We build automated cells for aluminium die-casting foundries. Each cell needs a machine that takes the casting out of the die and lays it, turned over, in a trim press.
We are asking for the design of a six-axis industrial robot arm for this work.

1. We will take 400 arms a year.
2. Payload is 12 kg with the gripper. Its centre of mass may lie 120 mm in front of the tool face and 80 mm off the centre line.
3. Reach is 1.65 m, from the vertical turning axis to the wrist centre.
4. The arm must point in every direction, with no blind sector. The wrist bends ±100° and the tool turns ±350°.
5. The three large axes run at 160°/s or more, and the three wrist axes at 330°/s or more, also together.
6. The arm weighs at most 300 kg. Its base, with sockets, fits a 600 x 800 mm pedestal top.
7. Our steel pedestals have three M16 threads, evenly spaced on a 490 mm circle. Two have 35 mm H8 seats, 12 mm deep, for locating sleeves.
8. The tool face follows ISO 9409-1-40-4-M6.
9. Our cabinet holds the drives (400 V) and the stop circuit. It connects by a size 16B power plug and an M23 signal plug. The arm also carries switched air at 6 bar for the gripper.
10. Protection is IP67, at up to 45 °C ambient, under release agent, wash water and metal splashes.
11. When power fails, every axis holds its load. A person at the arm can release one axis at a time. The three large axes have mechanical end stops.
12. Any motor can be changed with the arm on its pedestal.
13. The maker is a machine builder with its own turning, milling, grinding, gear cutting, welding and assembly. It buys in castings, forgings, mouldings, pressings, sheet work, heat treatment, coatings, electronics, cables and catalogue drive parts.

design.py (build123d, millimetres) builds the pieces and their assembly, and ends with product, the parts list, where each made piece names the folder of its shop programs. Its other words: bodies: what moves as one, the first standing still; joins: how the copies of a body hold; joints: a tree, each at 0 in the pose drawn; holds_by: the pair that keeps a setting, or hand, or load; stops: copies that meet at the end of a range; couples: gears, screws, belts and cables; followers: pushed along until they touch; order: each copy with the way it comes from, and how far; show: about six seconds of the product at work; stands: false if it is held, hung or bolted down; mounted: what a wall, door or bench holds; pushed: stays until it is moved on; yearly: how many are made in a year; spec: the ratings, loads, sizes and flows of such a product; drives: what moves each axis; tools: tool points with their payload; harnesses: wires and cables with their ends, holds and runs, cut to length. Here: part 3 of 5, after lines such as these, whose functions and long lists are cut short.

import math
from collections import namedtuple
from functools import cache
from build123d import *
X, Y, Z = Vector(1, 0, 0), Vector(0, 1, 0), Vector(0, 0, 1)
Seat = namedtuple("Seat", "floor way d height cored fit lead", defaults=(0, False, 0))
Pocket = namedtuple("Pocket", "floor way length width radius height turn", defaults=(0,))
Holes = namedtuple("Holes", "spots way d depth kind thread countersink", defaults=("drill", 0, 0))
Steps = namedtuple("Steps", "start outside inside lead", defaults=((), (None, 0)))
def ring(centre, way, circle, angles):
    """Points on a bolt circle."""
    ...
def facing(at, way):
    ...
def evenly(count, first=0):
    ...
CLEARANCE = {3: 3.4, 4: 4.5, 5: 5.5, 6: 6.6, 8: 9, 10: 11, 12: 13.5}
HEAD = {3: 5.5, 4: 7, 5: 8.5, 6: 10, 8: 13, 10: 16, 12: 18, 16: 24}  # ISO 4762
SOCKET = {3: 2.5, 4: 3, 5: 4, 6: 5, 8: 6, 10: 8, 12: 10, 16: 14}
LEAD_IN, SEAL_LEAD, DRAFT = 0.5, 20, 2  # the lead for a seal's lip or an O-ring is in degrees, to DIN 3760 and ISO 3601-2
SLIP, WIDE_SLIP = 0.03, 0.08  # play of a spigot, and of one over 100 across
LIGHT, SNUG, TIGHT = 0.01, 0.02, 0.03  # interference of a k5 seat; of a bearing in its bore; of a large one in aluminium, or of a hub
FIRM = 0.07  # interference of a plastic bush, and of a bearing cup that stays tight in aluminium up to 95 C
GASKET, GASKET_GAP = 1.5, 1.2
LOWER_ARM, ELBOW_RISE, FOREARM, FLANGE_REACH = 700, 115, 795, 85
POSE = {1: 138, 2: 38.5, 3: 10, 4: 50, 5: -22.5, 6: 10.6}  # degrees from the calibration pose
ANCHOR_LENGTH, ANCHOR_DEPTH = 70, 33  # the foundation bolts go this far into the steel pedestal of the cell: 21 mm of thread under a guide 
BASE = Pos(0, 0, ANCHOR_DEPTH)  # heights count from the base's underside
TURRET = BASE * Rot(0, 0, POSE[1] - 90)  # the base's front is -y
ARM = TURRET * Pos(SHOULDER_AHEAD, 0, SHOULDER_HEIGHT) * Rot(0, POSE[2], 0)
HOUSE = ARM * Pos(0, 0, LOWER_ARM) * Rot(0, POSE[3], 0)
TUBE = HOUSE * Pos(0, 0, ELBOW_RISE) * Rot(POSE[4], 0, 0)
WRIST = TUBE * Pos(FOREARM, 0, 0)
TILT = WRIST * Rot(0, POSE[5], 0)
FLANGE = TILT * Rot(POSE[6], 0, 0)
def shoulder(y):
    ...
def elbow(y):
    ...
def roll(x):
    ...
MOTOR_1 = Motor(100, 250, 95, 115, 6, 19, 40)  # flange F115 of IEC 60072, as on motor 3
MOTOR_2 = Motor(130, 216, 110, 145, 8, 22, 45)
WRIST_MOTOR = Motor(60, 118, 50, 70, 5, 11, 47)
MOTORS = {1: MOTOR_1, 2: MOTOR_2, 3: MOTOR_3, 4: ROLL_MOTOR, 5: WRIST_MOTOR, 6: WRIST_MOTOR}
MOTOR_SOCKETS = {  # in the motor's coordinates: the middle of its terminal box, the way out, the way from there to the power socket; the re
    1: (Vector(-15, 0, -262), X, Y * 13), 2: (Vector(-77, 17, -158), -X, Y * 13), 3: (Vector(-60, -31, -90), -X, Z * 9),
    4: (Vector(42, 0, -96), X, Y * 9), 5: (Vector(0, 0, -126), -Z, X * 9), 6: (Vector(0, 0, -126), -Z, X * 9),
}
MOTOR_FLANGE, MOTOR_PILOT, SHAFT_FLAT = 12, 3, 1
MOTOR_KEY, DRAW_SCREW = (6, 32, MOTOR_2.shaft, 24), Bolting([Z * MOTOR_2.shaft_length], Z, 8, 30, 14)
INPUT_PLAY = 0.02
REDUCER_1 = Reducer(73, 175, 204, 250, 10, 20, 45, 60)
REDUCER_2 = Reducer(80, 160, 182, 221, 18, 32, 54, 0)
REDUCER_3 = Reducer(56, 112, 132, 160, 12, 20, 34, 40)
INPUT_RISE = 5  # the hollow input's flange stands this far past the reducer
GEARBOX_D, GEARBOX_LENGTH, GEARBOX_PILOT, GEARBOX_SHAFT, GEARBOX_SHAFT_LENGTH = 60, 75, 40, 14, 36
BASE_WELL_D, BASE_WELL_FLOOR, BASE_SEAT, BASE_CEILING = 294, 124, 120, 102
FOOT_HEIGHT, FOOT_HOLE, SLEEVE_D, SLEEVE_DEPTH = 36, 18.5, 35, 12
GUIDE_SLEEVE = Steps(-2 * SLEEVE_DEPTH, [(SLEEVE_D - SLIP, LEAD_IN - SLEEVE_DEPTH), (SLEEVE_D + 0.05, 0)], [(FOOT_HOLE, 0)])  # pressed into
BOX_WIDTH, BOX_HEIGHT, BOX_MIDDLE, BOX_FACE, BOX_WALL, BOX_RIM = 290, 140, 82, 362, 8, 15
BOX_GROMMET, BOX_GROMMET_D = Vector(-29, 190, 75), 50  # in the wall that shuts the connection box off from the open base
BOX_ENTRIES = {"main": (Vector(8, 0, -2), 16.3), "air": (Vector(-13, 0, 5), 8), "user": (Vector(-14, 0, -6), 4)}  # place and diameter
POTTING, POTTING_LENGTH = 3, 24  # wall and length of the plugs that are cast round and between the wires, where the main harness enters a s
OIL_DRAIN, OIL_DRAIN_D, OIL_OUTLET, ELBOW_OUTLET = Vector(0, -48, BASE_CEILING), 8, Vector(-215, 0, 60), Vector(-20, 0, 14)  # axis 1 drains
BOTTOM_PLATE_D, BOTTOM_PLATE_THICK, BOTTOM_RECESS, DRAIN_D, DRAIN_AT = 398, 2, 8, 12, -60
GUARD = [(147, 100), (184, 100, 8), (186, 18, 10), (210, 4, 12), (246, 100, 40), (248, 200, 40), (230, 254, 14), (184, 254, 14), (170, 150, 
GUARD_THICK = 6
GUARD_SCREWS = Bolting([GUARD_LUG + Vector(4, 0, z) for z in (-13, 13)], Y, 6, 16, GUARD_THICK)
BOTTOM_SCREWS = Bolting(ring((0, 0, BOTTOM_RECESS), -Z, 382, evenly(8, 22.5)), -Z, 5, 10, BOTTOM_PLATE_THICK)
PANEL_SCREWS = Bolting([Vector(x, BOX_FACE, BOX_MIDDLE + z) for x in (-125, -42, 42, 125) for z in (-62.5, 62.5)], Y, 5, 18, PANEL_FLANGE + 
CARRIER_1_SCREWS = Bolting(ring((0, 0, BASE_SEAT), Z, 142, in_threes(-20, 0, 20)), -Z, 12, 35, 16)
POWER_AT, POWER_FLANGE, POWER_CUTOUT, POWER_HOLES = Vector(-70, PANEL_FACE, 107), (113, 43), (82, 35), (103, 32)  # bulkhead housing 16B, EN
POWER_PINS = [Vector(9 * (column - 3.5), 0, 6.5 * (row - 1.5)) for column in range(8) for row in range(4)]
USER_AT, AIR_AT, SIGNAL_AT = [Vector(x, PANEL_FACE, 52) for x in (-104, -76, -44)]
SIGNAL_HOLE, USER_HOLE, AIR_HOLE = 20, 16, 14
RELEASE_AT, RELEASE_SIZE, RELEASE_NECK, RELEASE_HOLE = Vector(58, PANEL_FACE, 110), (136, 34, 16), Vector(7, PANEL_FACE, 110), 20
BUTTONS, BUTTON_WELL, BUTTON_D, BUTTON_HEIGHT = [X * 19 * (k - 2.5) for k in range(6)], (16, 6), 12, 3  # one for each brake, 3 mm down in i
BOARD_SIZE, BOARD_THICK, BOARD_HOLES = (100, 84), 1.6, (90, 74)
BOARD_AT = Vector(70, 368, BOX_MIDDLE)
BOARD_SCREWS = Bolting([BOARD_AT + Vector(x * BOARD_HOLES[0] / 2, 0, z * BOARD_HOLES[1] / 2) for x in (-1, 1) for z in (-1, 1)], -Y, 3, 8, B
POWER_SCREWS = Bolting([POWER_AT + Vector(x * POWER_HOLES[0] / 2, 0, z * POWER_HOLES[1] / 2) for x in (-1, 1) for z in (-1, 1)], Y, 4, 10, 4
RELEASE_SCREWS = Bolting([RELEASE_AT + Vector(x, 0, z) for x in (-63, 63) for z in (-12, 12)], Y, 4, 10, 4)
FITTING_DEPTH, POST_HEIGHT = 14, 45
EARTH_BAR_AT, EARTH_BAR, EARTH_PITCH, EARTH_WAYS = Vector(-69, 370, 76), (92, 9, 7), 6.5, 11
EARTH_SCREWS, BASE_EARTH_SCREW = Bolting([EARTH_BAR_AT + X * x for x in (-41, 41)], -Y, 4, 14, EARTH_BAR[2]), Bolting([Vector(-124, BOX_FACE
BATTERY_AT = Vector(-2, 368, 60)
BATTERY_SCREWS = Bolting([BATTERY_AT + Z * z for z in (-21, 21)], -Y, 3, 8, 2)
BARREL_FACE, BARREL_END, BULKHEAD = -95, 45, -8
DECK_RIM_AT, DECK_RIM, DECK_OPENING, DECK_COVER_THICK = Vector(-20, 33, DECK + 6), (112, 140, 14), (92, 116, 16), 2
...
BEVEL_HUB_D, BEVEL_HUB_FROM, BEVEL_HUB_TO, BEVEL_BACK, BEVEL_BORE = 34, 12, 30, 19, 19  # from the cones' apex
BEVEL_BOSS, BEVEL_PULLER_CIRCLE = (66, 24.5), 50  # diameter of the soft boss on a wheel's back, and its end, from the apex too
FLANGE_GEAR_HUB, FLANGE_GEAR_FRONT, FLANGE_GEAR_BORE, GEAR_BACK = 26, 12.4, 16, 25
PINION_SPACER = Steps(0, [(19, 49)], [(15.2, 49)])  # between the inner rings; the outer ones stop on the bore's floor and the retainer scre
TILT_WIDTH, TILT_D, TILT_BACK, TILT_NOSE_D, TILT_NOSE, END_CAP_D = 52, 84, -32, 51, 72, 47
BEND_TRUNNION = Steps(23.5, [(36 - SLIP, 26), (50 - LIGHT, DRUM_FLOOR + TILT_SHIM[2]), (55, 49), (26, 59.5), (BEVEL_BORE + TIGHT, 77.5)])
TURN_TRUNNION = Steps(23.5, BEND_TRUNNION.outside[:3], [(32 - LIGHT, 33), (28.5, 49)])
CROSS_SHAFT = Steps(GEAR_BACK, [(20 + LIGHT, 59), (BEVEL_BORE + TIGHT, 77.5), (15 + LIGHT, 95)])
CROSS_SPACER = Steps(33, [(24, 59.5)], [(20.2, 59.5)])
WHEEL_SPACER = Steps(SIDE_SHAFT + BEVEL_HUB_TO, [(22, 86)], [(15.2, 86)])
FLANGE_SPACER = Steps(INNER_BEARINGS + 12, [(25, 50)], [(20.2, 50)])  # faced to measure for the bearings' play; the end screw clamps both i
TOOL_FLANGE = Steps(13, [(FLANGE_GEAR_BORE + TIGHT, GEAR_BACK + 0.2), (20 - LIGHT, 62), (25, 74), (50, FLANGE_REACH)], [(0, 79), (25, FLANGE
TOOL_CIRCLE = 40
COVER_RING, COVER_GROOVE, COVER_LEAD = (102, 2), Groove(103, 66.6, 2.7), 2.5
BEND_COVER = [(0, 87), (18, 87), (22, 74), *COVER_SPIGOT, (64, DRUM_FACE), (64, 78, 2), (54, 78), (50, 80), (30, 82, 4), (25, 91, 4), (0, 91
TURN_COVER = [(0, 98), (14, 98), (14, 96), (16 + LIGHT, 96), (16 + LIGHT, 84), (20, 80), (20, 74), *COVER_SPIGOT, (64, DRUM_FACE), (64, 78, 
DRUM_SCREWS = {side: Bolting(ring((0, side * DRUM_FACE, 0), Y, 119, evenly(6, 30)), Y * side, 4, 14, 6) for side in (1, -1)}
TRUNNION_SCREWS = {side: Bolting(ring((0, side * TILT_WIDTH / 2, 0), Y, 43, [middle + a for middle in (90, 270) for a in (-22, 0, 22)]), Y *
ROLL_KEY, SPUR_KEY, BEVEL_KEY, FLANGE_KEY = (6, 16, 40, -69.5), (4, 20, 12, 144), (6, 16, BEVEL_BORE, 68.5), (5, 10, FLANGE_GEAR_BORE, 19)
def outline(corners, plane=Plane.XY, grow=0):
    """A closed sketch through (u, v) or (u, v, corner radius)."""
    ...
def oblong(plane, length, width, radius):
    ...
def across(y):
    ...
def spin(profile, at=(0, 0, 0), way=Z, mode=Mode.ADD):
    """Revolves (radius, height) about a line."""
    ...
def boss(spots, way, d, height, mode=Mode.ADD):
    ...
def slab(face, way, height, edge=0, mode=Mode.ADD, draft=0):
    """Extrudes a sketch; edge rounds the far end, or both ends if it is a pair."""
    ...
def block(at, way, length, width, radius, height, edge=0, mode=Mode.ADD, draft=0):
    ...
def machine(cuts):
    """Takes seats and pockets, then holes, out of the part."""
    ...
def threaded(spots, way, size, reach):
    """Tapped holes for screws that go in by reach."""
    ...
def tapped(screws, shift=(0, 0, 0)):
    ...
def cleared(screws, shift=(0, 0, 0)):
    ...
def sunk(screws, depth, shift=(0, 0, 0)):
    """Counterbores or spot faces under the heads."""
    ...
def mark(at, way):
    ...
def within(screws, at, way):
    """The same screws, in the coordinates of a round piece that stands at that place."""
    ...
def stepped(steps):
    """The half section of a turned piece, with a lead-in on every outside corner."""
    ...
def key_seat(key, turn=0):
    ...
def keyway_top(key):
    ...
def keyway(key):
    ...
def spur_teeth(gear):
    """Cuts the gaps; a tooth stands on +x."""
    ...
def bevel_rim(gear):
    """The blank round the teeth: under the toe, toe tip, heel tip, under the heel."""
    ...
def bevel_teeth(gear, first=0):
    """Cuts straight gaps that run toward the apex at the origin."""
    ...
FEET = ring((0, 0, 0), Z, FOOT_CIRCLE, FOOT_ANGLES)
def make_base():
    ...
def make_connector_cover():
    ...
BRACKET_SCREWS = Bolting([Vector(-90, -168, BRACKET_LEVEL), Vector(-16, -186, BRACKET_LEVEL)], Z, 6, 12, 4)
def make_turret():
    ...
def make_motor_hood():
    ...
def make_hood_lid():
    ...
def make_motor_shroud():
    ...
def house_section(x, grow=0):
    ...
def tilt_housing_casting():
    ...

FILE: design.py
TILT_HOUSING_CUTS = [
    Seat((24, 0, 0), -X, END_CAP_D, 24 - TILT_BACK, 36, True), Seat((38, 0, 0), -X, 42 - SNUG, 14, 36, True), Seat((50, 0, 0), X, 42 - SNUG, TILT_NOSE - 50, 36, True),
    *[cut for side in (1, -1) for cut in (Seat((0, side * 10, 0), Y * side, 36, TILT_WIDTH / 2 - 10, 0, True), tapped(TRUNNION_SCREWS[side]))],
]
TILT_MARK = mark((TILT_NOSE - 4, -TILT_NOSE_D / 2, 0), -Y)


def make_tilt_housing():
    with BuildPart() as tilt:
        add(tilt_housing_casting())
        machine(TILT_HOUSING_CUTS + [TILT_MARK])
    return tilt.part


def wrist_cover_holes():
    return [cleared(within(DRUM_SCREWS[1], (0, 0, 0), Y))]


def wrist_cover(section):
    d, start, width = COVER_GROOVE
    with BuildPart() as cover:
        spin(section)
        spin([(d / 2, start), (DRUM_BORE / 2, start), (DRUM_BORE / 2, start + width), (d / 2, start + width)], mode=Mode.SUBTRACT)
        machine(wrist_cover_holes())
    return cover.part


def make_bend_cover():
    return wrist_cover(BEND_COVER)


def make_turn_cover():
    return wrist_cover(TURN_COVER)


# ---- Gears
def radial_thread(z, d, size=5):
    """The hole for a set screw in a hub."""
    return Holes([Vector(d / 2, 0, z)], X, size, d / 2 - 2, "tap", d / 2 - 4)


CENTRE_1_CUTS = [sunk(s := within(WHEEL_1_SCREWS, (0, 0, WHEEL_1_LEVEL), Z), 7), cleared(s)]
CENTRE_3_CUTS = [sunk(s := within(WHEEL_3_SCREWS, (0, WHEEL_3_LEVEL, 0), Y), 6), cleared(s)]
PINION_1_CUTS = [radial_thread(SET_SCREW_AT, PINION_1_BLANK.outside[0][0])]
PINION_3_CUTS = [radial_thread(SET_SCREW_AT, PINION_3_BLANK.outside[0][0])]
ROLL_PINION_CUTS = [radial_thread(ROLL_SET_SCREW_AT, ROLL_PINION_BLANK.outside[0][0])]
# Three threads in each shrunk-on wheel take a puller
ROLL_WHEEL_CUTS = [Holes(ring((0, 0, 0), Z, ROLL_PULLER_CIRCLE, evenly(3, 60)), -Z, 6, ROLL_WHEEL.end + 2, "tap", 11)]
BEVEL_WHEEL_CUTS = [Holes(ring(Z * BEVEL_BOSS[1], Z, BEVEL_PULLER_CIRCLE, evenly(3, 60)), Z, 6, BEVEL_BOSS[1] - BEVEL_HUB_FROM + 2, "tap", 8)]


def spur_gear(blank, teeth, cuts=(), key=None):
    with BuildPart() as gear:
        spin(stepped(blank))
        machine(cuts)
        if key:
            keyway(key)
        spur_teeth(teeth)
    return gear.part

def make_axis_1_centre_wheel():
    return spur_gear(CENTRE_1_BLANK, CENTRE_1, CENTRE_1_CUTS)


def make_idler_gear():
    return spur_gear(IDLER_BLANK, IDLER)


def make_axis_1_pinion():
    return spur_gear(PINION_1_BLANK, PINION_1, PINION_1_CUTS)


def make_axis_3_centre_wheel():
    return spur_gear(CENTRE_3_BLANK, CENTRE_3, CENTRE_3_CUTS)


def make_axis_3_pinion():
    return spur_gear(PINION_3_BLANK, PINION_3, PINION_3_CUTS)


def make_roll_wheel():
    return spur_gear(ROLL_WHEEL_BLANK, ROLL_WHEEL, ROLL_WHEEL_CUTS, ROLL_KEY)


def make_roll_pinion():
    return spur_gear(ROLL_PINION_BLANK, ROLL_PINION, ROLL_PINION_CUTS)


def make_bend_spur_pinion():
    return spur_gear(BEND_PINION_BLANK, SPUR_PINION)


def make_turn_spur_pinion():
    return spur_gear(TURN_PINION_BLANK, SPUR_PINION)


def make_wrist_spur_wheel():
    return spur_gear(SPUR_WHEEL_BLANK, SPUR_WHEEL, key=SPUR_KEY)


def bevel_blank(gear, bore, front, back, *hubs):
    """Half section of a dished bevel gear; the steps of its hub, as (diameter, end), stand on its back."""
    (dish, _), *rim = bevel_rim(gear)
    section = [(bore / 2, front + LEAD_IN), (bore / 2 + LEAD_IN, front), (dish, front), *rim, (rim[-1][0] - 2, back)]
    for d, end in hubs:
        section += [(d / 2, section[-1][1]), (d / 2, end)]
    return section + [(bore / 2 + LEAD_IN, end), (bore / 2, end - LEAD_IN)]


def bevel_wheel_blank(bore=BEVEL_BORE):
    return bevel_blank(BEVEL_WHEEL, bore, BEVEL_HUB_FROM, BEVEL_BACK, BEVEL_BOSS, (BEVEL_HUB_D, BEVEL_HUB_TO))


def flange_gear_blank(bore=FLANGE_GEAR_BORE):
    return bevel_blank(FLANGE_GEAR, bore, FLANGE_GEAR_FRONT, 19, (FLANGE_GEAR_HUB, GEAR_BACK))


def pinion_shaft_blank(gear, shaft, dished=False):
    rim = bevel_rim(gear)[0 if dished else 1:]
    return [(0, rim[0][1]), *rim, (rim[-1][0], shaft.start), (shaft.outside[0][0] / 2, shaft.start), *stepped(shaft)[2:-1]]


def end_thread(z, way, size):
    return threaded([Z * z], way, size, 2 * size)


BEVEL_PINION_CUTS = [key_seat(SPUR_KEY), end_thread(BEVEL_SHAFT.outside[-1][1], Z, 5)]


def make_bevel_pinion():
    with BuildPart() as pinion:
        spin(pinion_shaft_blank(BEVEL_PINION, BEVEL_SHAFT))
        machine(BEVEL_PINION_CUTS)
        bevel_teeth(BEVEL_PINION, 180 / BEVEL_PINION.teeth)
    return pinion.part


def bevel_gear(blank, teeth, key, cuts=()):
    with BuildPart() as gear:
        spin(blank)
        machine(cuts)
        keyway(key)
        bevel_teeth(teeth)
    return gear.part


def make_bevel_wheel():
    return bevel_gear(bevel_wheel_blank(), BEVEL_WHEEL, BEVEL_KEY, BEVEL_WHEEL_CUTS)


def make_flange_gear():
    return bevel_gear(flange_gear_blank(), FLANGE_GEAR, FLANGE_KEY)


# ---- Shafts, pins and tubes
def turned(steps, cuts=()):
    with BuildPart() as part:
        spin(stepped(steps))
        machine(cuts)
    return part.part


IDLER_PIN_CUTS = [end_thread(IDLER_PIN.outside[-1][1], Z, 6)]  # for a puller
STOP_PIN_CUTS = [Holes([X * STOP_SHANK / 2], X, PIVOT_D + 0.5, STOP_SHANK)]
CABLE_SLEEVE_CUTS = [cleared(within(SLEEVE_SCREWS, Y * GEAR_WALL, Y)), threaded([Z * CABLE_SLEEVE.inside[-1][1]], Z, *GLAND_THREAD)]
PINION_BRIDGE_CUTS = [tapped(within(BRIDGE_SCREWS, BRIDGE_AT, X))]
SPINDLE_CUTS = [sunk(s := within(SPINDLE_SCREWS, (0, 0, 0), X), 9), cleared(s), key_seat(ROLL_KEY)]
TRUNNION_HOLES = cleared(within(TRUNNION_SCREWS[1], (0, 0, 0), Y))
BEND_TRUNNION_CUTS = [TRUNNION_HOLES, key_seat(BEVEL_KEY, 180 - POSE[5]), end_thread(BEND_TRUNNION.outside[-1][1], Z, 6)]
CROSS_SHAFT_CUTS = [key_seat(BEVEL_KEY)]
TOOL_FLANGE_CUTS = [
    key_seat(FLANGE_KEY), end_thread(TOOL_FLANGE.start, -Z, 6),
    threaded(ring(Z * FLANGE_REACH, Z, TOOL_CIRCLE, evenly(4, 45)), Z, 6, 11), Holes(ring(Z * FLANGE_REACH, Z, TOOL_CIRCLE, [0]), Z, 6, 11, "ream"),
]
FLANGE_MARK = mark((-TOOL_FLANGE.outside[-1][0] / 2, 0, FLANGE_REACH - 7), -X)


def circlip_groove(clip, start):
    spin([(clip.groove / 2, start), (clip.shaft, start), (clip.shaft, start + clip.width), (clip.groove / 2, start + clip.width)], mode=Mode.SUBTRACT)


def make_idler_pin():
    with BuildPart() as pin:
        add(turned(IDLER_PIN, IDLER_PIN_CUTS))
        circlip_groove(IDLER_CIRCLIP, -IDLER_CIRCLIP.width)
    return pin.part


def make_stop_pin():
    return turned(STOP_PIN, STOP_PIN_CUTS)


def make_guide_sleeve():
    return turned(GUIDE_SLEEVE)


def make_axis_1_cable_tube():
    return turned(CABLE_TUBE_1)


def make_axis_3_cable_tube():
    return turned(CABLE_TUBE_3)


def make_cable_sleeve():
    with BuildPart() as sleeve:
        add(turned(CABLE_SLEEVE, CABLE_SLEEVE_CUTS))
        split(bisect_by=Plane.YZ.offset(SLEEVE_FLAT), keep=Keep.BOTTOM)  # room for motor 3
    return sleeve.part


def make_pinion_bridge():
    return turned(PINION_BRIDGE, PINION_BRIDGE_CUTS)


def make_spindle():
    return turned(SPINDLE, SPINDLE_CUTS)


def drive_shaft(steps, flat, grooves=()):
    with BuildPart() as shaft:
        spin(stepped(steps))
        for start in grooves:
            circlip_groove(SHAFT_CIRCLIP, start)
        with Locations((flat.level, 0, flat.start)):
            Box(flat.level, 2 * flat.level, flat.end - flat.start, align=(Align.MIN, Align.CENTER, Align.MIN), mode=Mode.SUBTRACT)
    return shaft.part


def make_outer_drive_shaft():
    return drive_shaft(OUTER_SHAFT, OUTER_FLAT, SHAFT_GROOVES)


def make_inner_drive_shaft():
    return drive_shaft(INNER_SHAFT, INNER_FLAT)


def make_pinion_spacer():
    return turned(PINION_SPACER)


def make_wheel_spacer():
    return turned(WHEEL_SPACER)


def make_bend_trunnion():
    return turned(BEND_TRUNNION, BEND_TRUNNION_CUTS)


def make_turn_trunnion():
    return turned(TURN_TRUNNION, [TRUNNION_HOLES])


def make_cross_shaft():
    with BuildPart() as shaft:
        spin(pinion_shaft_blank(CROSS_PINION, CROSS_SHAFT, dished=True))
        machine(CROSS_SHAFT_CUTS)
        bevel_teeth(CROSS_PINION, CROSS_FIRST_GAP)
    return shaft.part


def make_cross_spacer():
    return turned(CROSS_SPACER)


def make_flange_spacer():
    return turned(FLANGE_SPACER)


def make_tool_flange():
    return turned(TOOL_FLANGE, TOOL_FLANGE_CUTS + [FLANGE_MARK])


# ---- Sheet, gaskets and the cable cover
def make_bottom_plate():
    with BuildPart() as plate:
        boss((0, 0, BOTTOM_RECESS), -Z, BOTTOM_PLATE_D, BOTTOM_PLATE_THICK)
        boss((0, DRAIN_AT, BOTTOM_RECESS), -Z, DRAIN_D, BOTTOM_PLATE_THICK, Mode.SUBTRACT)
        machine([cleared(BOTTOM_SCREWS)])
    return plate.part


def make_deck_cover():
    """One half, with the parting line on x = 0."""
    with BuildPart() as cover:
        block((0, 0, 0), Z, *DECK_RIM, DECK_COVER_THICK)
        boss([p - DECK_RIM_AT for p in DECK_GROMMETS], Z, DECK_GROMMET_D, DECK_COVER_THICK, Mode.SUBTRACT)
        machine([cleared(DECK_SCREWS, -DECK_RIM_AT)])
        split(bisect_by=Plane.YZ.offset(0.1))
    return cover.part


def make_cable_guard():
    with BuildPart() as guard:
        slab(outline(GUARD, across(BOX_FACE)), Y, GUARD_THICK)
        machine([cleared(GUARD_SCREWS)])
    return guard.part


def make_conduit_bracket():
    with BuildPart() as bracket:
        slab(outline(BRACKET, Plane.XY.offset(BRACKET_LEVEL)), Z, BRACKET_SCREWS.grip)
        slots = [Pocket(ring((0, 0, BRACKET_LEVEL), Z, circle, [angle])[0], Z, 12, 5, 2.5, BRACKET_SCREWS.grip, angle + 90) for circle, angle in TIE_SLOTS]
        machine([cleared(BRACKET_SCREWS), *slots])
    return bracket.part


def make_conduit_strap():
    """A hat section, with its feet on z = 0."""
    t, r, half = STRAP_THICK, STRAP_BEND, CLAMP_WIDTH / 2 + STRAP_PLAY
    side = [(half, CLAMP_HEIGHT, r), (half, 0, r + t), (STRAP_REACH, 0), (STRAP_REACH, t), (half + t, t, r), (half + t, CLAMP_HEIGHT + t, r + t)]
    with BuildPart() as strap:
        slab(outline(side + [(-x, *rest) for x, *rest in side[::-1]], across(-STRAP_WIDTH / 2)), Y, STRAP_WIDTH)
        boss([X * p.X for p in CLAMP_SCREWS.spots[:2]], Z, STRAP_HOLE, t, Mode.SUBTRACT)
    return strap.part


def gasket(outer, inner, screws):
    """Drawn at its free thickness; the screws squeeze it to GASKET_GAP."""
    with BuildPart() as sheet:
        slab(outer, screws.way, GASKET)
        slab(inner, screws.way, GASKET, mode=Mode.SUBTRACT)
        boss(screws.spots, screws.way, CLEARANCE[screws.size], GASKET, Mode.SUBTRACT)
    return sheet.part


def make_connector_gasket():
    face = facing((0, BOX_FACE, BOX_MIDDLE), Y)
    return gasket(oblong(face, BOX_WIDTH, BOX_HEIGHT, 18), oblong(face, BOX_WIDTH - 2 * BOX_RIM, BOX_HEIGHT - 2 * BOX_RIM, 8), PANEL_SCREWS)


def make_rear_gasket():
    return gasket(house_section(PLATE_BACK), house_section(PLATE_BACK, -HOUSE_RIM), REAR_COVER_SCREWS)


def make_side_gasket():
    return gasket(outline(SIDE_OPENING, across(SIDE_FACE), SIDE_RIM), outline(SIDE_OPENING, across(SIDE_FACE)), SIDE_COVER_SCREWS)


def make_cable_cover():
    """A tunnel over the harness, where it dives into the lower arm."""
    start, length = CLAMP_LEVELS[0] + CLAMP_LENGTH / 2 + 1, CLAMP_LEVELS[1] - CLAMP_LEVELS[0] - CLAMP_LENGTH - 2
    plane = Plane((HARNESS_X, CLAMP_PAD, start))
    with BuildPart() as cover:
        slab(outline(CABLE_COVER, plane), Z, length)
        machine([cleared(CABLE_COVER_SCREWS)])
    return cover.part


# ---- Bought parts
def hex_socket(z, size, depth):
    with BuildSketch(Plane.XY.offset(z)) as hexagon:
        RegularPolygon(size / 2, 6, major_radius=False)
    extrude(hexagon.sketch, -depth, mode=Mode.SUBTRACT)


def hexagon(z, size, height):
    with BuildSketch(Plane.XY.offset(z)) as sketch:
        RegularPolygon(size / 2, 6, major_radius=False)
    extrude(sketch.sketch, height)


@cache
def make_cap_screw(size, length, washer=0):
    """ISO 4762, with a captive washer of that diameter if one is given."""
    r, head, lift = size / 2, HEAD[size] / 2, 1.2 * bool(washer)
    under = [(washer / 2, 0), (washer / 2, lift), (head, lift)] if washer else [(head, 0)]
    with BuildPart() as screw:
        spin([(0, -length), (0.85 * r, -length), (r, 0.15 * r - length), (r, 0), *under, (head, lift + 0.9 * size), (head - 0.1 * size, lift + size), (0, lift + size)])
        hex_socket(lift + size, SOCKET[size], 0.55 * size)
    return screw.part


@cache
def make_set_screw(size, length):
    with BuildPart() as screw:
        spin([(0, -length), (0.35 * size, -length), (size / 2, 0.15 * size - length), (size / 2, 0), (0, 0)])
        hex_socket(0, size / 2, 2)
    return screw.part


def make_foundation_bolt():
    with BuildPart() as bolt:
        boss((0, 0, 0), -Z, 16, ANCHOR_LENGTH)
        hexagon(0, 24, 10)
    return bolt.part


@cache
def make_ring(bore, outside, height):
    """Washers, shims, dowels, end caps and needle bearings."""
    with BuildPart() as part:
        spin([(bore / 2, 0), (outside / 2, 0), (outside / 2, height), (bore / 2, height)])
    return part.part


def make_shim(bore, outside, thick):
    return make_ring(bore + 0.1, outside, thick)


@cache
def make_circlip(size):
    r = size.shaft / 2
    eyes = [(r + 1.3, y, 0) for y in (-2.6, 2.6)]
    with BuildPart() as clip:
        boss((-0.4, 0, 0), Z, 2.4 * r, size.thick)
        boss(eyes, Z, 3.8, size.thick)
        boss(eyes, Z, 1.7, size.thick, Mode.SUBTRACT)
        boss((0, 0, 0), Z, size.groove, size.thick, Mode.SUBTRACT)
        block((r + 1.5, 0, 0), Z, 8, 1.6, 0.8, size.thick, mode=Mode.SUBTRACT)
    return clip.part


@cache
def make_o_ring(bore, cord):
    with BuildPart() as part:
        Torus((bore + cord) / 2, cord / 2)
    return part.part


def make_oil_plug():
    with BuildPart() as plug:
        spin([(0, -8), (4.3, -8), (5, -7.3), (5, 0), (7, 0), (7, 2.5), (6.5, 3), (0, 3)])
        hex_socket(3, 5, 5)
    return plug.part


@cache
def make_damper(damper):
    """It stands on z = 0, with its length along x."""
    length, screws = damper.outer - damper.inner, DAMPER_SCREWS[0]
    holes = screws._replace(spots=[X * end * (screws.spots[1] - screws.spots[0]).length / 2 for end in (-1, 1)], way=Z)
    with BuildPart() as part:
        block((0, 0, 0), Z, length, damper.width, 3, damper.thick, 2)
        machine([cleared(holes), sunk(holes, damper.thick - holes.grip)])
    return part.part


def make_pivot_screw():
    size, length = PIVOT_THREAD
    with BuildPart() as screw:
        spin(stepped(Steps(-PIVOT_LENGTH - length, [(size, -PIVOT_LENGTH), (PIVOT_D - SLIP, 0), (HEAD[PIVOT_D], 11)])))
        hex_socket(11, 8, 6)
    return screw.part


def make_grease_nipple():
    with BuildPart() as nipple:
        spin([(0, -GEAR_LID_THICK), (3, -GEAR_LID_THICK), (3, 3), (2.2, 5), (3.25, 7, 1), (2, 10), (0, 10)])
        hexagon(0, 7, 3)
    return nipple.part


def make_relief_valve():
    with BuildPart() as valve:
        spin([(0, -5), (3, -5), (3, 0), (4, 0), (4, 7, 1), (0, 7)])
        hexagon(0, 9, 4)
    return valve.part


def make_drain_elbow():
    with BuildPart() as fitting:
        boss((0, 0, 0), -Z, 10, 8)
        hexagon(0, 17, ELBOW_OUTLET.Z + 9)
        boss(ELBOW_OUTLET, X, 15, -ELBOW_OUTLET.X)
        boss(-Z * 8, Z, 6, ELBOW_OUTLET.Z + 10, Mode.SUBTRACT)
        boss(ELBOW_OUTLET, X, 7, -ELBOW_OUTLET.X, Mode.SUBTRACT)
    return fitting.part


def make_tube_bush(tube):
    with BuildPart() as bush:
        spin([((tube.inside[0][0] + FIRM) / 2 + r, *rest) for r, *rest in TUBE_BUSH])
    return bush.part


def make_base_grommet():
    half = [(BOX_GROMMET_D / 2, BOX_WALL / 2), (BOX_GROMMET_D / 2 + 3, BOX_WALL / 2), (BOX_GROMMET_D / 2 - 1, BOX_WALL), (0, BOX_WALL)]
    with BuildPart() as grommet:
        spin(half + [(r, -y) for r, y in half[::-1]], way=Y)
        for name, (at, d) in BOX_ENTRIES.items():
            boss(at - Y * BOX_WALL, Y, d + 2 * POTTING * (name == "main"), 2 * BOX_WALL, Mode.SUBTRACT)
    return grommet.part


def make_deck_grommet():
    hole, bore, top = DECK_GROMMET_D / 2, DECK_GROMMET_BORE / 2, DECK_COVER_THICK
    with BuildPart() as grommet:
        spin([(bore, -3, 2), (hole + 3, -3, 2), (hole + 3, 0), (hole, 0), (hole, top), (hole + 3, top), (hole + 3, top + 3, 2), (bore, top + 3, 2)])
    return grommet.part


def make_slot_grommet():
    """Its groove takes the wall of the lower arm, whose outside is z = 0."""
    width, length, _ = CABLE_SLOT
    with BuildPart() as grommet:
        for grow, z, height, mode in ((0, 0, SLOT_WALL, Mode.ADD), (2.5, -2, 2, Mode.ADD), (2.5, SLOT_WALL, 2, Mode.ADD), (-2, -2, SLOT_WALL + 4, Mode.SUBTRACT)):
            block(Z * z, Z, width + 2 * grow, length + 2 * grow, SLOT_RADIUS + grow, height, mode=mode)
    return grommet.part


def make_elbow_gland():
    size, length = GLAND_THREAD
    with BuildPart() as gland:
        boss(-Z * length, Z, size, length + GLAND_HEIGHT)
        hexagon(0, 36, 6)
        hexagon(10, 36, 13)
        boss(-Z * length, Z, 26, length + 10, Mode.SUBTRACT)
        boss((0, 0, 0), Z, ELBOW_ENTRY + 2 * POTTING, GLAND_HEIGHT, Mode.SUBTRACT)
    return gland.part


def make_potting(bundle):
    """The resin between the wires is left out."""
    with BuildPart() as plug:
        boss(-Y * POTTING_LENGTH / 2, Y, bundle + 2 * POTTING + 0.1, POTTING_LENGTH)
        boss(-Y * POTTING_LENGTH / 2, Y, bundle, POTTING_LENGTH, Mode.SUBTRACT)
    return plug.part


def make_tie_post():
    with BuildPart() as post:
        hexagon(0, 13, POST_HEIGHT)
        boss((0, 0, 0), -Z, 8, 8)
    return post.part


@cache
def make_key(key):
    """In the coordinates of its shaft."""
    seat = key_seat(key)
    with BuildPart() as part:
        slab(oblong(Plane(seat.floor, x_dir=Z, z_dir=X), seat.length, seat.width, seat.radius), X, seat.width)
    return part.part


def make_locknut():
    with BuildPart() as nut:
        spin([(20, 0), (25, 0), (29, 2.3), (29, 9), (20, 9)])
        with PolarLocations(29, 4):
            Box(5, 6, 20, mode=Mode.SUBTRACT)
    return nut.part


@cache
def make_ball_bearing(bore, outside, width):
    """Inner ring, with the row of balls drawn as one ridge, and outer ring."""
    pitch, ball = (bore + outside) / 4, 0.14 * (outside - bore)
    with BuildPart() as inner:
        add(make_ring(bore, 2 * pitch - 1.2 * ball, width))
        with Locations((0, 0, width / 2)):
            Torus(pitch, ball)
    with BuildPart() as outer:
        add(make_ring(2 * pitch + 1.2 * ball, outside, width))
        with Locations((0, 0, width / 2)):
            Torus(pitch, ball + 0.04, mode=Mode.SUBTRACT)
    return inner.part, outer.part


@cache
def make_taper_bearing(b):
    """Cone with rollers and cage, and cup; the cup's back is z = 0."""
    half = math.radians(b.angle - b.lean)
    slope, cup_slope = math.tan(math.radians(b.lean) - half), math.tan(math.radians(b.angle))
    low, high = b.width - 0.87 * b.cone, b.width - 0.19 * b.cone
    r_low, r_high = [(z - b.apex) * slope + 0.05 for z in (low, high)]
    cage, flare, sheet = (b.bore + b.outside) / 4 + 0.2 * b.roller, 0.41 * b.cone * math.tan(math.radians(b.lean)), 0.12 * b.roller
    with BuildPart() as cone:
        with Locations((0, 0, (low + high) / 2)):
            Cone(cage - flare, cage + flare, 0.82 * b.cone)
            Cone(cage - flare - sheet, cage + flare - sheet, 0.82 * b.cone, mode=Mode.SUBTRACT)
        with Locations(*[Rot(0, 0, a) * Pos(0, 0, b.apex) * Rot(0, b.lean, 0) * Pos(0, 0, b.reach) for a in evenly(b.rollers)]):
            Cone(*[(b.reach + end * 0.34 * b.cone) * math.tan(half) for end in (-1, 1)], 0.68 * b.cone)
        spin([(b.bore / 2, b.width - b.cone), (r_low + sheet, b.width - b.cone), (r_low + sheet, low), (r_low, low), (r_high, high),
              (r_high + 0.35 * b.roller, high), (r_high + 0.35 * b.roller, b.width), (b.bore / 2, b.width, b.corner)])
    with BuildPart() as cup:
        spin([(0.04 - b.apex * cup_slope, 0), (b.outside / 2, 0, b.corner), (b.outside / 2, b.cup), (0.04 + (b.cup - b.apex) * cup_slope, b.cup)])
    return cone.part, cup.part


@cache
def make_lip_seal(shaft, outside, width):
    """The air side is z = 0."""
    section = [(0.93, 0), (1, 0.1), (1, 1), (0.76, 1), (0.72, 0.28), (0.36, 0.28), (0.4, 0.9), (0.23, 0.95), (0, 0.75), (0, 0.68), (0.2, 0.28), (0.22, 0)]
    with BuildPart() as seal:
        spin([(shaft / 2 + a * (outside - shaft) / 2, b * width) for a, b in section])
    return seal.part


def shaft_flat(d, start, length):
    with Locations((d / 2 - SHAFT_FLAT, 0, start)):
        Box(d, d, length, align=(Align.MIN, Align.CENTER, Align.MIN), mode=Mode.SUBTRACT)


@cache
def make_motor_frame(axis):
    m, (at, out, row) = MOTORS[axis], MOTOR_SOCKETS[axis]
    corners = ring((0, 0, 0), Z, m.circle, evenly(4, 45))
    with BuildPart() as frame:
        block((0, 0, 0), -Z, m.square, m.square, 2, m.length)
        boss((0, 0, 0), -Z, m.circle + 2 * m.screw + 2, m.length, Mode.INTERSECT)
        boss([p - Z * MOTOR_FLANGE for p in corners], -Z, HEAD[m.screw] + 6, m.length, Mode.SUBTRACT)
        boss(corners, -Z, m.screw if axis > 3 else CLEARANCE[m.screw], MOTOR_FLANGE, Mode.SUBTRACT)
        boss((0, 0, 0), Z, m.pilot, MOTOR_PILOT)
        slab(oblong(Plane(at, x_dir=row, z_dir=-out), 50 if axis < 3 else 38, 24 if axis < 3 else 16, 3), -out, 13)  # terminal box
        boss((0, 0, -14), -Z, 0.84 * m.square, m.length - 19, Mode.SUBTRACT)
        boss((0, 0, MOTOR_PILOT), -Z, m.shaft + 1.06, m.length + 1, Mode.SUBTRACT)
    return frame.part


@cache
def make_motor_inside(m):
    """Stator, rotor, spring brake and resolver."""
    room, gap, shaft, length = 0.42 * m.square, 0.26 * m.square, m.shaft / 2 + 0.5, m.length
    with BuildPart() as stator:
        spin([(gap, -26), (gap + 2, -26), (gap + 2, -16, 2), (room - 2, -16, 2), (room - 2, -26), (room, -26), (room, -0.58 * length), (room - 2, -0.58 * length),
              (room - 2, -0.64 * length, 2), (gap + 2, -0.64 * length, 2), (gap + 2, -0.58 * length), (gap, -0.58 * length)])
    with BuildPart() as rotor:
        spin(stepped(Steps(3 - length, [(2 * shaft, -0.58 * length), (2 * gap - 1, -26), (2 * shaft, 4), (m.shaft, m.shaft_length)])))
        if m == MOTOR_2:
            machine([key_seat(MOTOR_KEY), tapped(DRAW_SCREW)])
        else:
            shaft_flat(m.shaft, 4, m.shaft_length)
    with BuildPart() as brake:
        spin([(shaft + 0.5, -0.67 * length), (room, -0.67 * length), (room, -0.82 * length), (shaft + 0.5, -0.82 * length)])
    with BuildPart() as resolver:
        spin([(shaft + 0.5, -0.86 * length), (gap + 3, -0.86 * length), (gap + 3, 5 - length), (shaft + 0.5, 5 - length)])
    return stator.part, rotor.part, brake.part, resolver.part


def make_gearbox():
    """Case, output carrier with its shaft, and sun shaft of the planetary gearbox."""
    with BuildPart() as case:
        boss((0, 0, 0), -Z, GEARBOX_D, GEARBOX_LENGTH)
        boss((0, 0, 0), Z, GEARBOX_PILOT, MOTOR_PILOT)
        block((0, 0, -GEARBOX_LENGTH), Z, GEARBOX_D + 1, GEARBOX_D + 1, 6, MOTOR_4_SCREWS.grip)
        spin([(0, 3), (8.53, 3), (8.53, -16), (24, -16), (24, -50), (13, -50), (13, -71), (25, -71), (25, -GEARBOX_LENGTH), (0, -GEARBOX_LENGTH)], mode=Mode.SUBTRACT)
        machine([tapped(within(GEARBOX_SCREWS, GEARBOX_AT, -X)), cleared(within(MOTOR_4_SCREWS, GEARBOX_AT, -X))])
    with BuildPart() as carrier:
        spin(stepped(Steps(-30, [(47, -17), (17, 4), (GEARBOX_SHAFT, GEARBOX_SHAFT_LENGTH)])))
        shaft_flat(GEARBOX_SHAFT, ROLL_SET_SCREW_AT - 3.5, 7)
    with BuildPart() as sun:
        spin(stepped(Steps(-70, [(25.9, -49.9), (30, -46), (18, -30.1)])))
        with BuildPart(mode=Mode.SUBTRACT):
            boss((0, 0, -70), Z, WRIST_MOTOR.shaft, 36)
            shaft_flat(WRIST_MOTOR.shaft, -70, 36)
    return case.part, carrier.part, sun.part

def make_reducer(r, case_holes, carrier_holes, wheel_screws=None, wheel_bore=0, drains=()):
    """Case, carrier, input shaft, cycloid disc, crankshaft, main bearing and lip seal. The output face is z = 0."""
    low, high = round(0.42 * r.length), round(0.72 * r.length)
    rim, seat, middle = r.carrier / 2, 0.2 * r.carrier + 0.3 * r.body, max(r.bore, 22) / 2 + 7.5
    crank_d, cranks = 0.1 * r.carrier, ring((0, 0, low - 10), Z, 0.8 * r.carrier, evenly(3, 30))
    flange = wheel_screws.spots[0].X + 7 if wheel_screws else 0

    def posts(play, mode):
        for angle in evenly(3, 90):
            section = outline([(0.62 * rim - play, low), (0.96 * rim + play / 2, low), (0.96 * rim + play / 2, high), (0.62 * rim - play, high)], Plane.XZ)
            revolve(Rot(0, 0, angle - 34 - play) * section, Axis.Z, 68 + 2 * play, mode=mode)

    with BuildPart() as case:
        outside = stepped(Steps(r.case_from, [(r.body, r.flange_from), (r.flange, r.flange_to), (r.body, r.length)]))[:-2]
        spin(outside + [(seat, r.length), (seat, high), (rim + 1.5, high), (rim + 1.5, low), (seat, low), (seat, r.case_from)])
        machine(case_holes)
    with BuildPart() as carrier:
        spin(stepped(Steps(0, [(r.carrier, low)], [(r.bore, low)])))
        spin([(middle, high), (rim, high), (rim, r.length), (middle, r.length)])
        posts(0, Mode.ADD)
        boss(cranks, Z, crank_d, r.length, Mode.SUBTRACT)
        if flange:
            boss((0, 0, r.length - 10), Z, 2 * flange + 1, 10, Mode.SUBTRACT)
        machine([*carrier_holes, *drains])
    with BuildPart() as shaft:
        if flange:
            top = r.length + INPUT_RISE
            spin(stepped(Steps(low + 0.2, [(2 * middle + 1.6, high - 0.2), (2 * middle - 0.08, r.length - 9.5), (2 * flange, top), (wheel_bore - SLIP, top + 6)], [(r.bore + 2, top + 6)])))
            machine([tapped(wheel_screws)])
        else:
            floor, top = [BULKHEAD - HUB_2_SEAT - z for z in (MOTOR_2.shaft_length, 5)]
            bores = [(HEAD[DRAW_SCREW.size] + 2, floor - DRAW_SCREW.grip), (CLEARANCE[DRAW_SCREW.size], floor), (MOTOR_2.shaft + INPUT_PLAY, top)]
            spin(stepped(Steps(low + 0.5, [(2 * middle - 0.5, top)], bores)))
            block((keyway_top(MOTOR_KEY) / 2, 0, floor), Z, keyway_top(MOTOR_KEY), MOTOR_KEY[0], 0.2, top - floor, mode=Mode.SUBTRACT)
    with BuildPart() as disc:
        spin([(middle + 1, low), (rim + 1, low), (rim + 1, (low + high - 1) / 2), (middle + 1, (low + high - 1) / 2)])
        posts(1, Mode.SUBTRACT)
        machine(drains)
        boss(cranks, Z, crank_d, r.length, Mode.SUBTRACT)
    with BuildPart() as crank:
        boss(cranks[0], Z, crank_d, r.length - low + 9)
    height = low - r.case_from - 5
    race, seal = make_ring(r.carrier + 0.06, 2 * seat, height), make_lip_seal(r.carrier, 2 * seat, 5)
    return dict(case=case.part, carrier=carrier.part, input=shaft.part, seal=Pos(0, 0, r.case_from) * seal,
                discs=[Pos(0, 0, z) * disc.part for z in (0, (high - low + 1) / 2)], cranks=[Rot(0, 0, a) * crank.part for a in evenly(3)],
                bearings=[Pos(0, 0, z) * race for z in (low - height, high)])


def pitch_radius(teeth):
    return teeth * BELT_PITCH / (2 * math.pi)


@cache
def make_pulley(teeth, bore, hub=0):
    """The front flange is z = 0; a hub stands before it. The bore has a flat."""
    tip = pitch_radius(teeth) - 0.38
    with BuildPart() as pulley:
        with BuildSketch():
            Circle(tip)
            with PolarLocations(tip - 0.35, teeth):
                Circle(0.95, mode=Mode.SUBTRACT)
        extrude(amount=PULLEY_WIDTH)
        boss([Z * 0, Z * (PULLEY_WIDTH - 1)], Z, 2 * tip + 5, 1)
        if hub:
            boss((0, 0, 0), -Z, hub, PULLEY_HUB)
        with BuildPart(mode=Mode.SUBTRACT):
            boss(-Z * PULLEY_HUB, Z, bore, PULLEY_HUB + PULLEY_WIDTH)
            shaft_flat(bore, -PULLEY_HUB, PULLEY_HUB + PULLEY_WIDTH)
        boss(Z * pulley_screw(hub), X, 4, 2 * tip, Mode.SUBTRACT)
    return pulley.part


def pulley_screw(hub):
    return -PULLEY_HUB / 2 if hub else PULLEY_WIDTH / 2


def make_belt(axis):
    """Round the large pulley at the origin and the small one on +x. The teeth in mesh are left out."""
    large, small, centres = pitch_radius(LARGE_PULLEY), pitch_radius(SMALL_PULLEY[axis]), BELT_CENTRES[axis]
    lean = math.asin((large - small) / centres)
    out, along = Vector(math.sin(lean), math.cos(lean)), Vector(math.cos(lean), -math.sin(lean))
    with BuildPart() as belt:
        with BuildSketch():
            for grow, mode in ((0.9, Mode.ADD), (-0.38, Mode.SUBTRACT)):
                a, b = out * (large + grow), X * centres + out * (small + grow)
                with BuildLine():
                    Line(a, b)
                    ThreePointArc(b, (centres + small + grow, 0), (b.X, -b.Y))
                    Line((b.X, -b.Y), (a.X, -a.Y))
                    ThreePointArc((a.X, -a.Y), (-large - grow, 0), a)
                make_face(mode=mode)
            teeth = [out * (large - 0.65) + along * BELT_PITCH * k for k in range(5, 28)]
            with Locations(*teeth, *[(p.X, -p.Y) for p in teeth]):
                Circle(0.87)
        extrude(amount=BELT_WIDTH / 2, both=True)
    return belt.part


def make_clamp_half():
    """Half of a twin pipe clamp, with the parting face on z = 0."""
    with BuildPart() as half:
        slab(outline([(-CLAMP_WIDTH / 2, 0), (CLAMP_WIDTH / 2, 0), (CLAMP_WIDTH / 2, CLAMP_HEIGHT / 2, 3), (-CLAMP_WIDTH / 2, CLAMP_HEIGHT / 2, 3)], across(-CLAMP_LENGTH / 2)), Y, CLAMP_LENGTH)
        with GridLocations(0, CLAMP_LENGTH - 1.8, 1, 2):  # lips that keep it in its strap
            Box(CLAMP_WIDTH + 4, 1.8, 12, align=(Align.CENTER, Align.CENTER, Align.MIN))
        for x, d in ((CONDUIT_X, CONDUIT_D), (HARNESS_X, HARNESS_D)):
            boss((x, -CLAMP_LENGTH / 2, 0), Y, d, CLAMP_LENGTH, Mode.SUBTRACT)
    return half.part


def make_power_socket():
    length, width = POWER_FLANGE
    with BuildPart() as socket:
        block((0, 0, 0), Z, length, width, 4, POWER_SCREWS.grip)
        block((0, 0, 0), Z, length - 20, width, 5, 27)
        block((0, 0, 0), -Z, POWER_CUTOUT[0] - 2, POWER_CUTOUT[1] - 2, 5, 16)
        block((0, 0, 14), Z, length - 28, width - 8, 3, 13, mode=Mode.SUBTRACT)
        boss([(p.X, p.Z, 14) for p in POWER_PINS], -Z, 2.5, 6, Mode.SUBTRACT)
        machine([cleared(within(POWER_SCREWS, POWER_AT, Y))])
    return socket.part


def make_release_unit():
    length, width, height = RELEASE_SIZE
    with BuildPart() as unit:
        block((0, 0, 0), Z, length, width, 4, RELEASE_SCREWS.grip)
        block((0, 0, 0), Z, length - 18, width - 6, 4, height, 1.5)
        boss(RELEASE_NECK - RELEASE_AT, -Z, RELEASE_HOLE - 1, FITTING_DEPTH)
        boss([p + Z * height for p in BUTTONS], -Z, *BUTTON_WELL, Mode.SUBTRACT)
        machine([cleared(within(RELEASE_SCREWS, RELEASE_AT, Y))])
    return unit.part


def make_earth_bar():
    with BuildPart() as bar:
        block((0, 0, 0), Z, *EARTH_BAR[:2], 1, EARTH_BAR[2])
        with Locations(Z * EARTH_BAR[2]), GridLocations(EARTH_PITCH, 0, EARTH_WAYS, 1):
            Cylinder(1.75, 10, mode=Mode.SUBTRACT)
        machine([cleared(within(EARTH_SCREWS, EARTH_BAR_AT, -Y))])
    return bar.part


def make_panel_fitting(thread, height, mouth):
    """A round socket or hose fitting that screws into a wall."""
    with BuildPart() as fitting:
        boss((0, 0, 0), -Z, thread, FITTING_DEPTH)
        hexagon(0, thread + 4, 5)
        boss((0, 0, 0), Z, thread, height)
        if mouth:
            boss((0, 0, height), -Z, mouth, height - 5, Mode.SUBTRACT)
    return fitting.part


def make_battery():
    with BuildPart() as battery:
        block((0, 0, 0), Z, 24, 50, 4, BATTERY_SCREWS.grip)
        block((0, 0, 0), Z, 30, 33, 4, 18, 3)
        machine([cleared(within(BATTERY_SCREWS, BATTERY_AT, -Y))])
    return battery.part


def make_valve_box():
    with BuildPart() as box:
        block((0, 0, 0), Z, *VALVE_SIZE[:2], 6, VALVE_SIZE[2], 3)
        block((0, 0, 0), Z, 40, 90, 6, VALVE_SCREWS.grip)
        boss(VALVE_INLET, VALVE_WAY, 38, 50)
        boss(VALVE_OUTLET, -VALVE_WAY, 30, 50)
        boss(VALVE_INLET, VALVE_WAY, CONDUIT_D, GLAND_DEPTH, Mode.SUBTRACT)
        boss(VALVE_OUTLET, -VALVE_WAY, 23, 30, Mode.SUBTRACT)
        machine([cleared(within(VALVE_SCREWS, VALVE_AT, Z))])
    return box.part


def make_tool_coupling():
    with BuildPart() as coupling:
        boss((0, 0, 0), -Z, 8, 8)
        hexagon(0, 17, 12)
        boss(COUPLING_INLET, X, 24, 36)
        boss(COUPLING_INLET + X * 16, X, 12, 20, Mode.SUBTRACT)
    return coupling.part


def make_measurement_board():
    with BuildPart() as board:
        block((0, 0, 0), Z, *BOARD_SIZE, 2, BOARD_THICK)
        with GridLocations(*BOARD_HOLES, 2, 2):
            Cylinder(1.6, 2 * BOARD_THICK, mode=Mode.SUBTRACT)
    return board.part


# ---- Places
def put(frame, at=(0, 0, 0), way=Z, turn=0):
    return frame * facing(at, way).location * Rot(0, 0, turn)


def point(frame, *at):
    return [round(v, 3) for v in (frame * Pos(Vector(*at))).position]


def heading(frame, way):
    return [round(v, 6) for v in (frame * Pos(Vector(way).normalized())).position - frame.position]


def screws(frame, bolting, washer=0):
    return [put(frame, p + bolting.way * bolting.grip, bolting.way) * make_cap_screw(bolting.size, bolting.length, washer) for p in bolting.spots]


def set_screw(place, z, tip, size=5, length=5):
    return put(place, (tip + length, 0, z), X) * make_set_screw(size, length)


SIDES = (1, -1)  # the cheek that drives axis 5, and the one that drives axis 6
AT_REDUCER = {1: put(TURRET, (0, 0, BASE_SEAT)), 2: put(TURRET, shoulder(HUB_2_SEAT), Y), 3: put(HOUSE, (0, HUB_3_SEAT, 0), Y)}
AT_CARRIER = {1: put(BASE, (0, 0, BASE_SEAT)), 2: put(ARM, (0, HUB_2_SEAT, 0), Y), 3: put(ARM, elbow(HUB_3_SEAT), Y)}
AT_GEARBOX = put(HOUSE, GEARBOX_AT, -X)
AT_MOTOR = {1: put(TURRET, MOTOR_1_AT, -Z), 2: put(TURRET, shoulder(BULKHEAD), -Y), 3: put(HOUSE, MOTOR_3_AT, -Y), 4: AT_GEARBOX * Pos(0, 0, -GEARBOX_LENGTH),
            **{n: put(HOUSE, BELT_MOTOR_AT[n], -X, -MOTOR_ANGLE[n]) for n in (5, 6)}}
AT_PINION_3 = AT_MOTOR[3] * Rot(0, 0, 180 / PINION_3.teeth)
AT_ROLL_PINION = AT_GEARBOX * Rot(0, 0, 180 / ROLL_PINION.teeth - MOTOR_ANGLE[4])
AT_SPINDLE, AT_DRIVE_SHAFT = put(TUBE, way=X), put(HOUSE, roll(0), X, 180)
AT_SMALL_PULLEY = {n: AT_MOTOR[n] * Pos(0, 0, HOUSE_REAR - PULLEY_FRONT[n]) for n in (5, 6)}
AT_LARGE_PULLEY = {n: put(HOUSE, roll(PULLEY_FRONT[n]), -X, 180) for n in (5, 6)}
AT_STOP = TURRET * Rot(0, 0, STOP_ANGLE)
AT_NOSE_PORT = [put(HOUSE, roll(x) + way * NOSE_PORT_RADIUS, way) for x, way in NOSE_PORTS]
AT_DAMPER = [put(ARM, (s.spots[0] + s.spots[1]) / 2, s.way, 90) for s in DAMPER_SCREWS]
AT_BEVEL_PINION = [put(WRIST, Y * side * SIDE_SHAFT, -X, 90 - 90 * side) for side in SIDES]
AT_CHEEK = [put(WRIST, way=Y * side) for side in SIDES]
AT_TRUNNION = [put(TILT, way=Y * side) for side in SIDES]
AT_KEYED = [place * Rot(0, 0, 180) for place in AT_CHEEK]
AT_FLANGE = put(FLANGE, way=X)
CASE_2_THREADS = within(CASE_2_SCREWS, shoulder(HUB_2_SEAT), Y)
CARRIER_THREADS = {1: within(CARRIER_1_SCREWS, (0, 0, BASE_SEAT), Z), 3: within(CARRIER_3_SCREWS, elbow(HUB_3_SEAT), Y)}
INPUT_THREADS = {1: within(WHEEL_1_SCREWS, (0, 0, BASE_SEAT), Z), 3: within(WHEEL_3_SCREWS, (0, HUB_3_SEAT, 0), Y)}

if __name__ == "__main__":
    through = within(CARRIER_2_SCREWS, (0, HUB_2_SEAT, 0), Y)
    reducer = {
        1: make_reducer(REDUCER_1, [cleared(within(CASE_1_SCREWS, (0, 0, BASE_SEAT), Z))], [tapped(CARRIER_THREADS[1])], INPUT_THREADS[1], CENTRE_1_BLANK.inside[0][0],
                        [Holes([Y * OIL_DRAIN.Y], -Z, OIL_DRAIN_D, 50)]),
        2: make_reducer(REDUCER_2, [tapped(CASE_2_THREADS)], [cleared(through), sunk(through, 11)]),
        3: make_reducer(REDUCER_3, [cleared(within(CASE_3_SCREWS, (0, HUB_3_SEAT, 0), Y))], [tapped(CARRIER_THREADS[3])], INPUT_THREADS[3], CENTRE_3_BLANK.inside[0][0]),
    }
    gearbox, motor_flat = make_gearbox(), WRIST_MOTOR.shaft / 2 - SHAFT_FLAT
    bevel_pinion, bevel_wheel, spur_wheel = make_bevel_pinion(), make_bevel_wheel(), make_wrist_spur_wheel()
    spacer, sleeve, strap, clamp = make_pinion_spacer(), make_guide_sleeve(), make_conduit_strap(), make_clamp_half()
    bolt, plug, post = make_foundation_bolt(), make_oil_plug(), make_tie_post()
    deck_cover, deck_grommet = make_deck_cover(), make_deck_grommet()
    idler_bearings = [put(TURRET, IDLER_AT + Z * z) for z in (0, 12)]
    shaft_bearings = [AT_SPINDLE * Pos(0, 0, z) for z in SHAFT_BEARINGS]
    pinion_bearings = [place * Pos(0, 0, z) for place in AT_BEVEL_PINION for z in (PINION_BEARING, -GEAR_POCKET_FLOOR - 9)]
    assembly = Compound(children=[
        BASE * make_base(),  # Base-1
        BASE * make_bottom_plate(),  # Bottom plate-1
        BASE * make_connector_cover(),  # Connector cover-1
        BASE * make_connector_gasket(),  # Connector gasket-1
        BASE * make_cable_guard(),  # Cable guard-1
        put(BASE, BOX_GROMMET) * make_base_grommet(),  # Base grommet-1
        put(BASE, BOX_GROMMET + BOX_ENTRIES["main"][0]) * make_potting(BOX_ENTRIES["main"][1]),  # Base potting-1
        put(BASE, OIL_DRAIN, -Z) * make_drain_elbow(),  # Drain elbow-1
        put(BASE, OIL_OUTLET, -X) * make_panel_fitting(AIR_HOLE, 16, 0),  # Oil outlet-1
        *[put(BASE, p + Z * SLEEVE_DEPTH) * sleeve for p in FEET[1:]],  # Guide sleeve
        *[put(BASE, p + Z * (FOOT_HEIGHT - 2)) * make_ring(17, 30, 3) for p in FEET],  # Foundation washer
        *[put(BASE, p + Z * (FOOT_HEIGHT + 1)) * bolt for p in FEET],  # Foundation bolt
        put(BASE, BOARD_AT, -Y) * make_measurement_board(),  # Measurement board-1
        put(BASE, BATTERY_AT, -Y) * make_battery(),  # Backup battery-1
        put(BASE, POWER_AT, Y) * make_power_socket(),  # Power socket-1
        put(BASE, SIGNAL_AT, Y) * make_panel_fitting(SIGNAL_HOLE, 22, 17),  # Signal socket-1
        put(BASE, USER_AT, Y) * make_panel_fitting(USER_HOLE, 16, 11),  # User socket-1
        put(BASE, AIR_AT, Y) * make_panel_fitting(AIR_HOLE, 18, 8),  # Air inlet-1
        put(BASE, RELEASE_AT, Y) * make_release_unit(),  # Brake release unit-1
        *[put(BASE, RELEASE_AT + p + Y * (RELEASE_SIZE[2] - BUTTON_WELL[1]), Y) * make_ring(0, BUTTON_D, BUTTON_HEIGHT) for p in BUTTONS],  # Brake release button
        put(BASE, EARTH_BAR_AT, -Y) * make_earth_bar(),  # Earth bar-1
        *screws(BASE, BOTTOM_SCREWS),  # Bottom plate screw
        *screws(BASE, PANEL_SCREWS),  # Connector cover screw
        *screws(BASE, GUARD_SCREWS),  # Guard screw
        *screws(BASE, BOARD_SCREWS),  # Board screw
        *screws(BASE, BATTERY_SCREWS),  # Battery screw
        *screws(BASE, POWER_SCREWS),  # Socket screw
        *screws(BASE, RELEASE_SCREWS),  # Release unit screw
        *screws(BASE, EARTH_SCREWS),  # Earth screw
        *screws(BASE, BASE_EARTH_SCREW),  # Base earth screw
        *screws(BASE, CARRIER_1_SCREWS),  # Axis 1 carrier screw
        TURRET * make_turret(),  # Turret-1
        TURRET * make_motor_hood(),  # Motor hood-1
        TURRET * make_hood_lid(),  # Hood lid-1
        TURRET * make_motor_shroud(),  # Motor shroud-1
        TURRET * make_conduit_bracket(),  # Conduit bracket-1
        *[put(TURRET, DECK_RIM_AT, turn=turn) * deck_cover for turn in evenly(2)],  # Deck cover
        *[put(TURRET, p) * deck_grommet for p in DECK_GROMMETS],  # Deck grommet
        *screws(TURRET, DECK_SCREWS),  # Deck cover screw
        put(AT_STOP, STOP_PIVOT) * make_stop_pin(),  # Stop pin-1
        put(AT_STOP, PIVOT_HEAD, X) * make_pivot_screw(),  # Stop screw-1
        AT_CARRIER[1] * make_axis_1_cable_tube(),  # Axis 1 cable tube-1
        AT_CARRIER[1] * Pos(0, 0, CABLE_TUBE_1.inside[0][1]) * make_tube_bush(CABLE_TUBE_1),  # Tube bush-1
        put(TURRET, Z * WHEEL_1_LEVEL) * make_axis_1_centre_wheel(),  # Axis 1 centre wheel-1
        put(TURRET, IDLER_AT, turn=180 / IDLER.teeth) * make_idler_gear(),  # Idler gear-1
        put(TURRET, IDLER_AT) * make_idler_pin(),  # Idler pin-1
        put(TURRET, IDLER_AT, -Z) * make_circlip(IDLER_CIRCLIP),  # Circlip-1
        *[place * make_ball_bearing(15, 32, 9)[0] for place in idler_bearings],  # Idler bearing inner ring
        *[place * make_ball_bearing(15, 32, 9)[1] for place in idler_bearings],  # Idler bearing outer ring
        AT_MOTOR[1] * make_axis_1_pinion(),  # Axis 1 pinion-1
        set_screw(AT_MOTOR[1], SET_SCREW_AT, MOTOR_1.shaft / 2 - SHAFT_FLAT),  # Pinion set screw-1
        AT_REDUCER[1] * reducer[1]["case"],  # Reducer 1 case-1
        AT_REDUCER[1] * reducer[1]["seal"],  # Reducer 1 lip seal-1
        AT_REDUCER[1] * reducer[1]["input"],  # Reducer 1 input-1
        *[AT_REDUCER[1] * part for part in reducer[1]["bearings"]],  # Reducer 1 main bearing
        AT_CARRIER[1] * reducer[1]["carrier"],  # Reducer 1 carrier-1
        *[AT_CARRIER[1] * part for part in reducer[1]["discs"]],  # Reducer 1 disc
        *[AT_CARRIER[1] * part for part in reducer[1]["cranks"]],  # Reducer 1 crankshaft
        AT_MOTOR[1] * make_motor_frame(1),  # Motor 1 frame-1
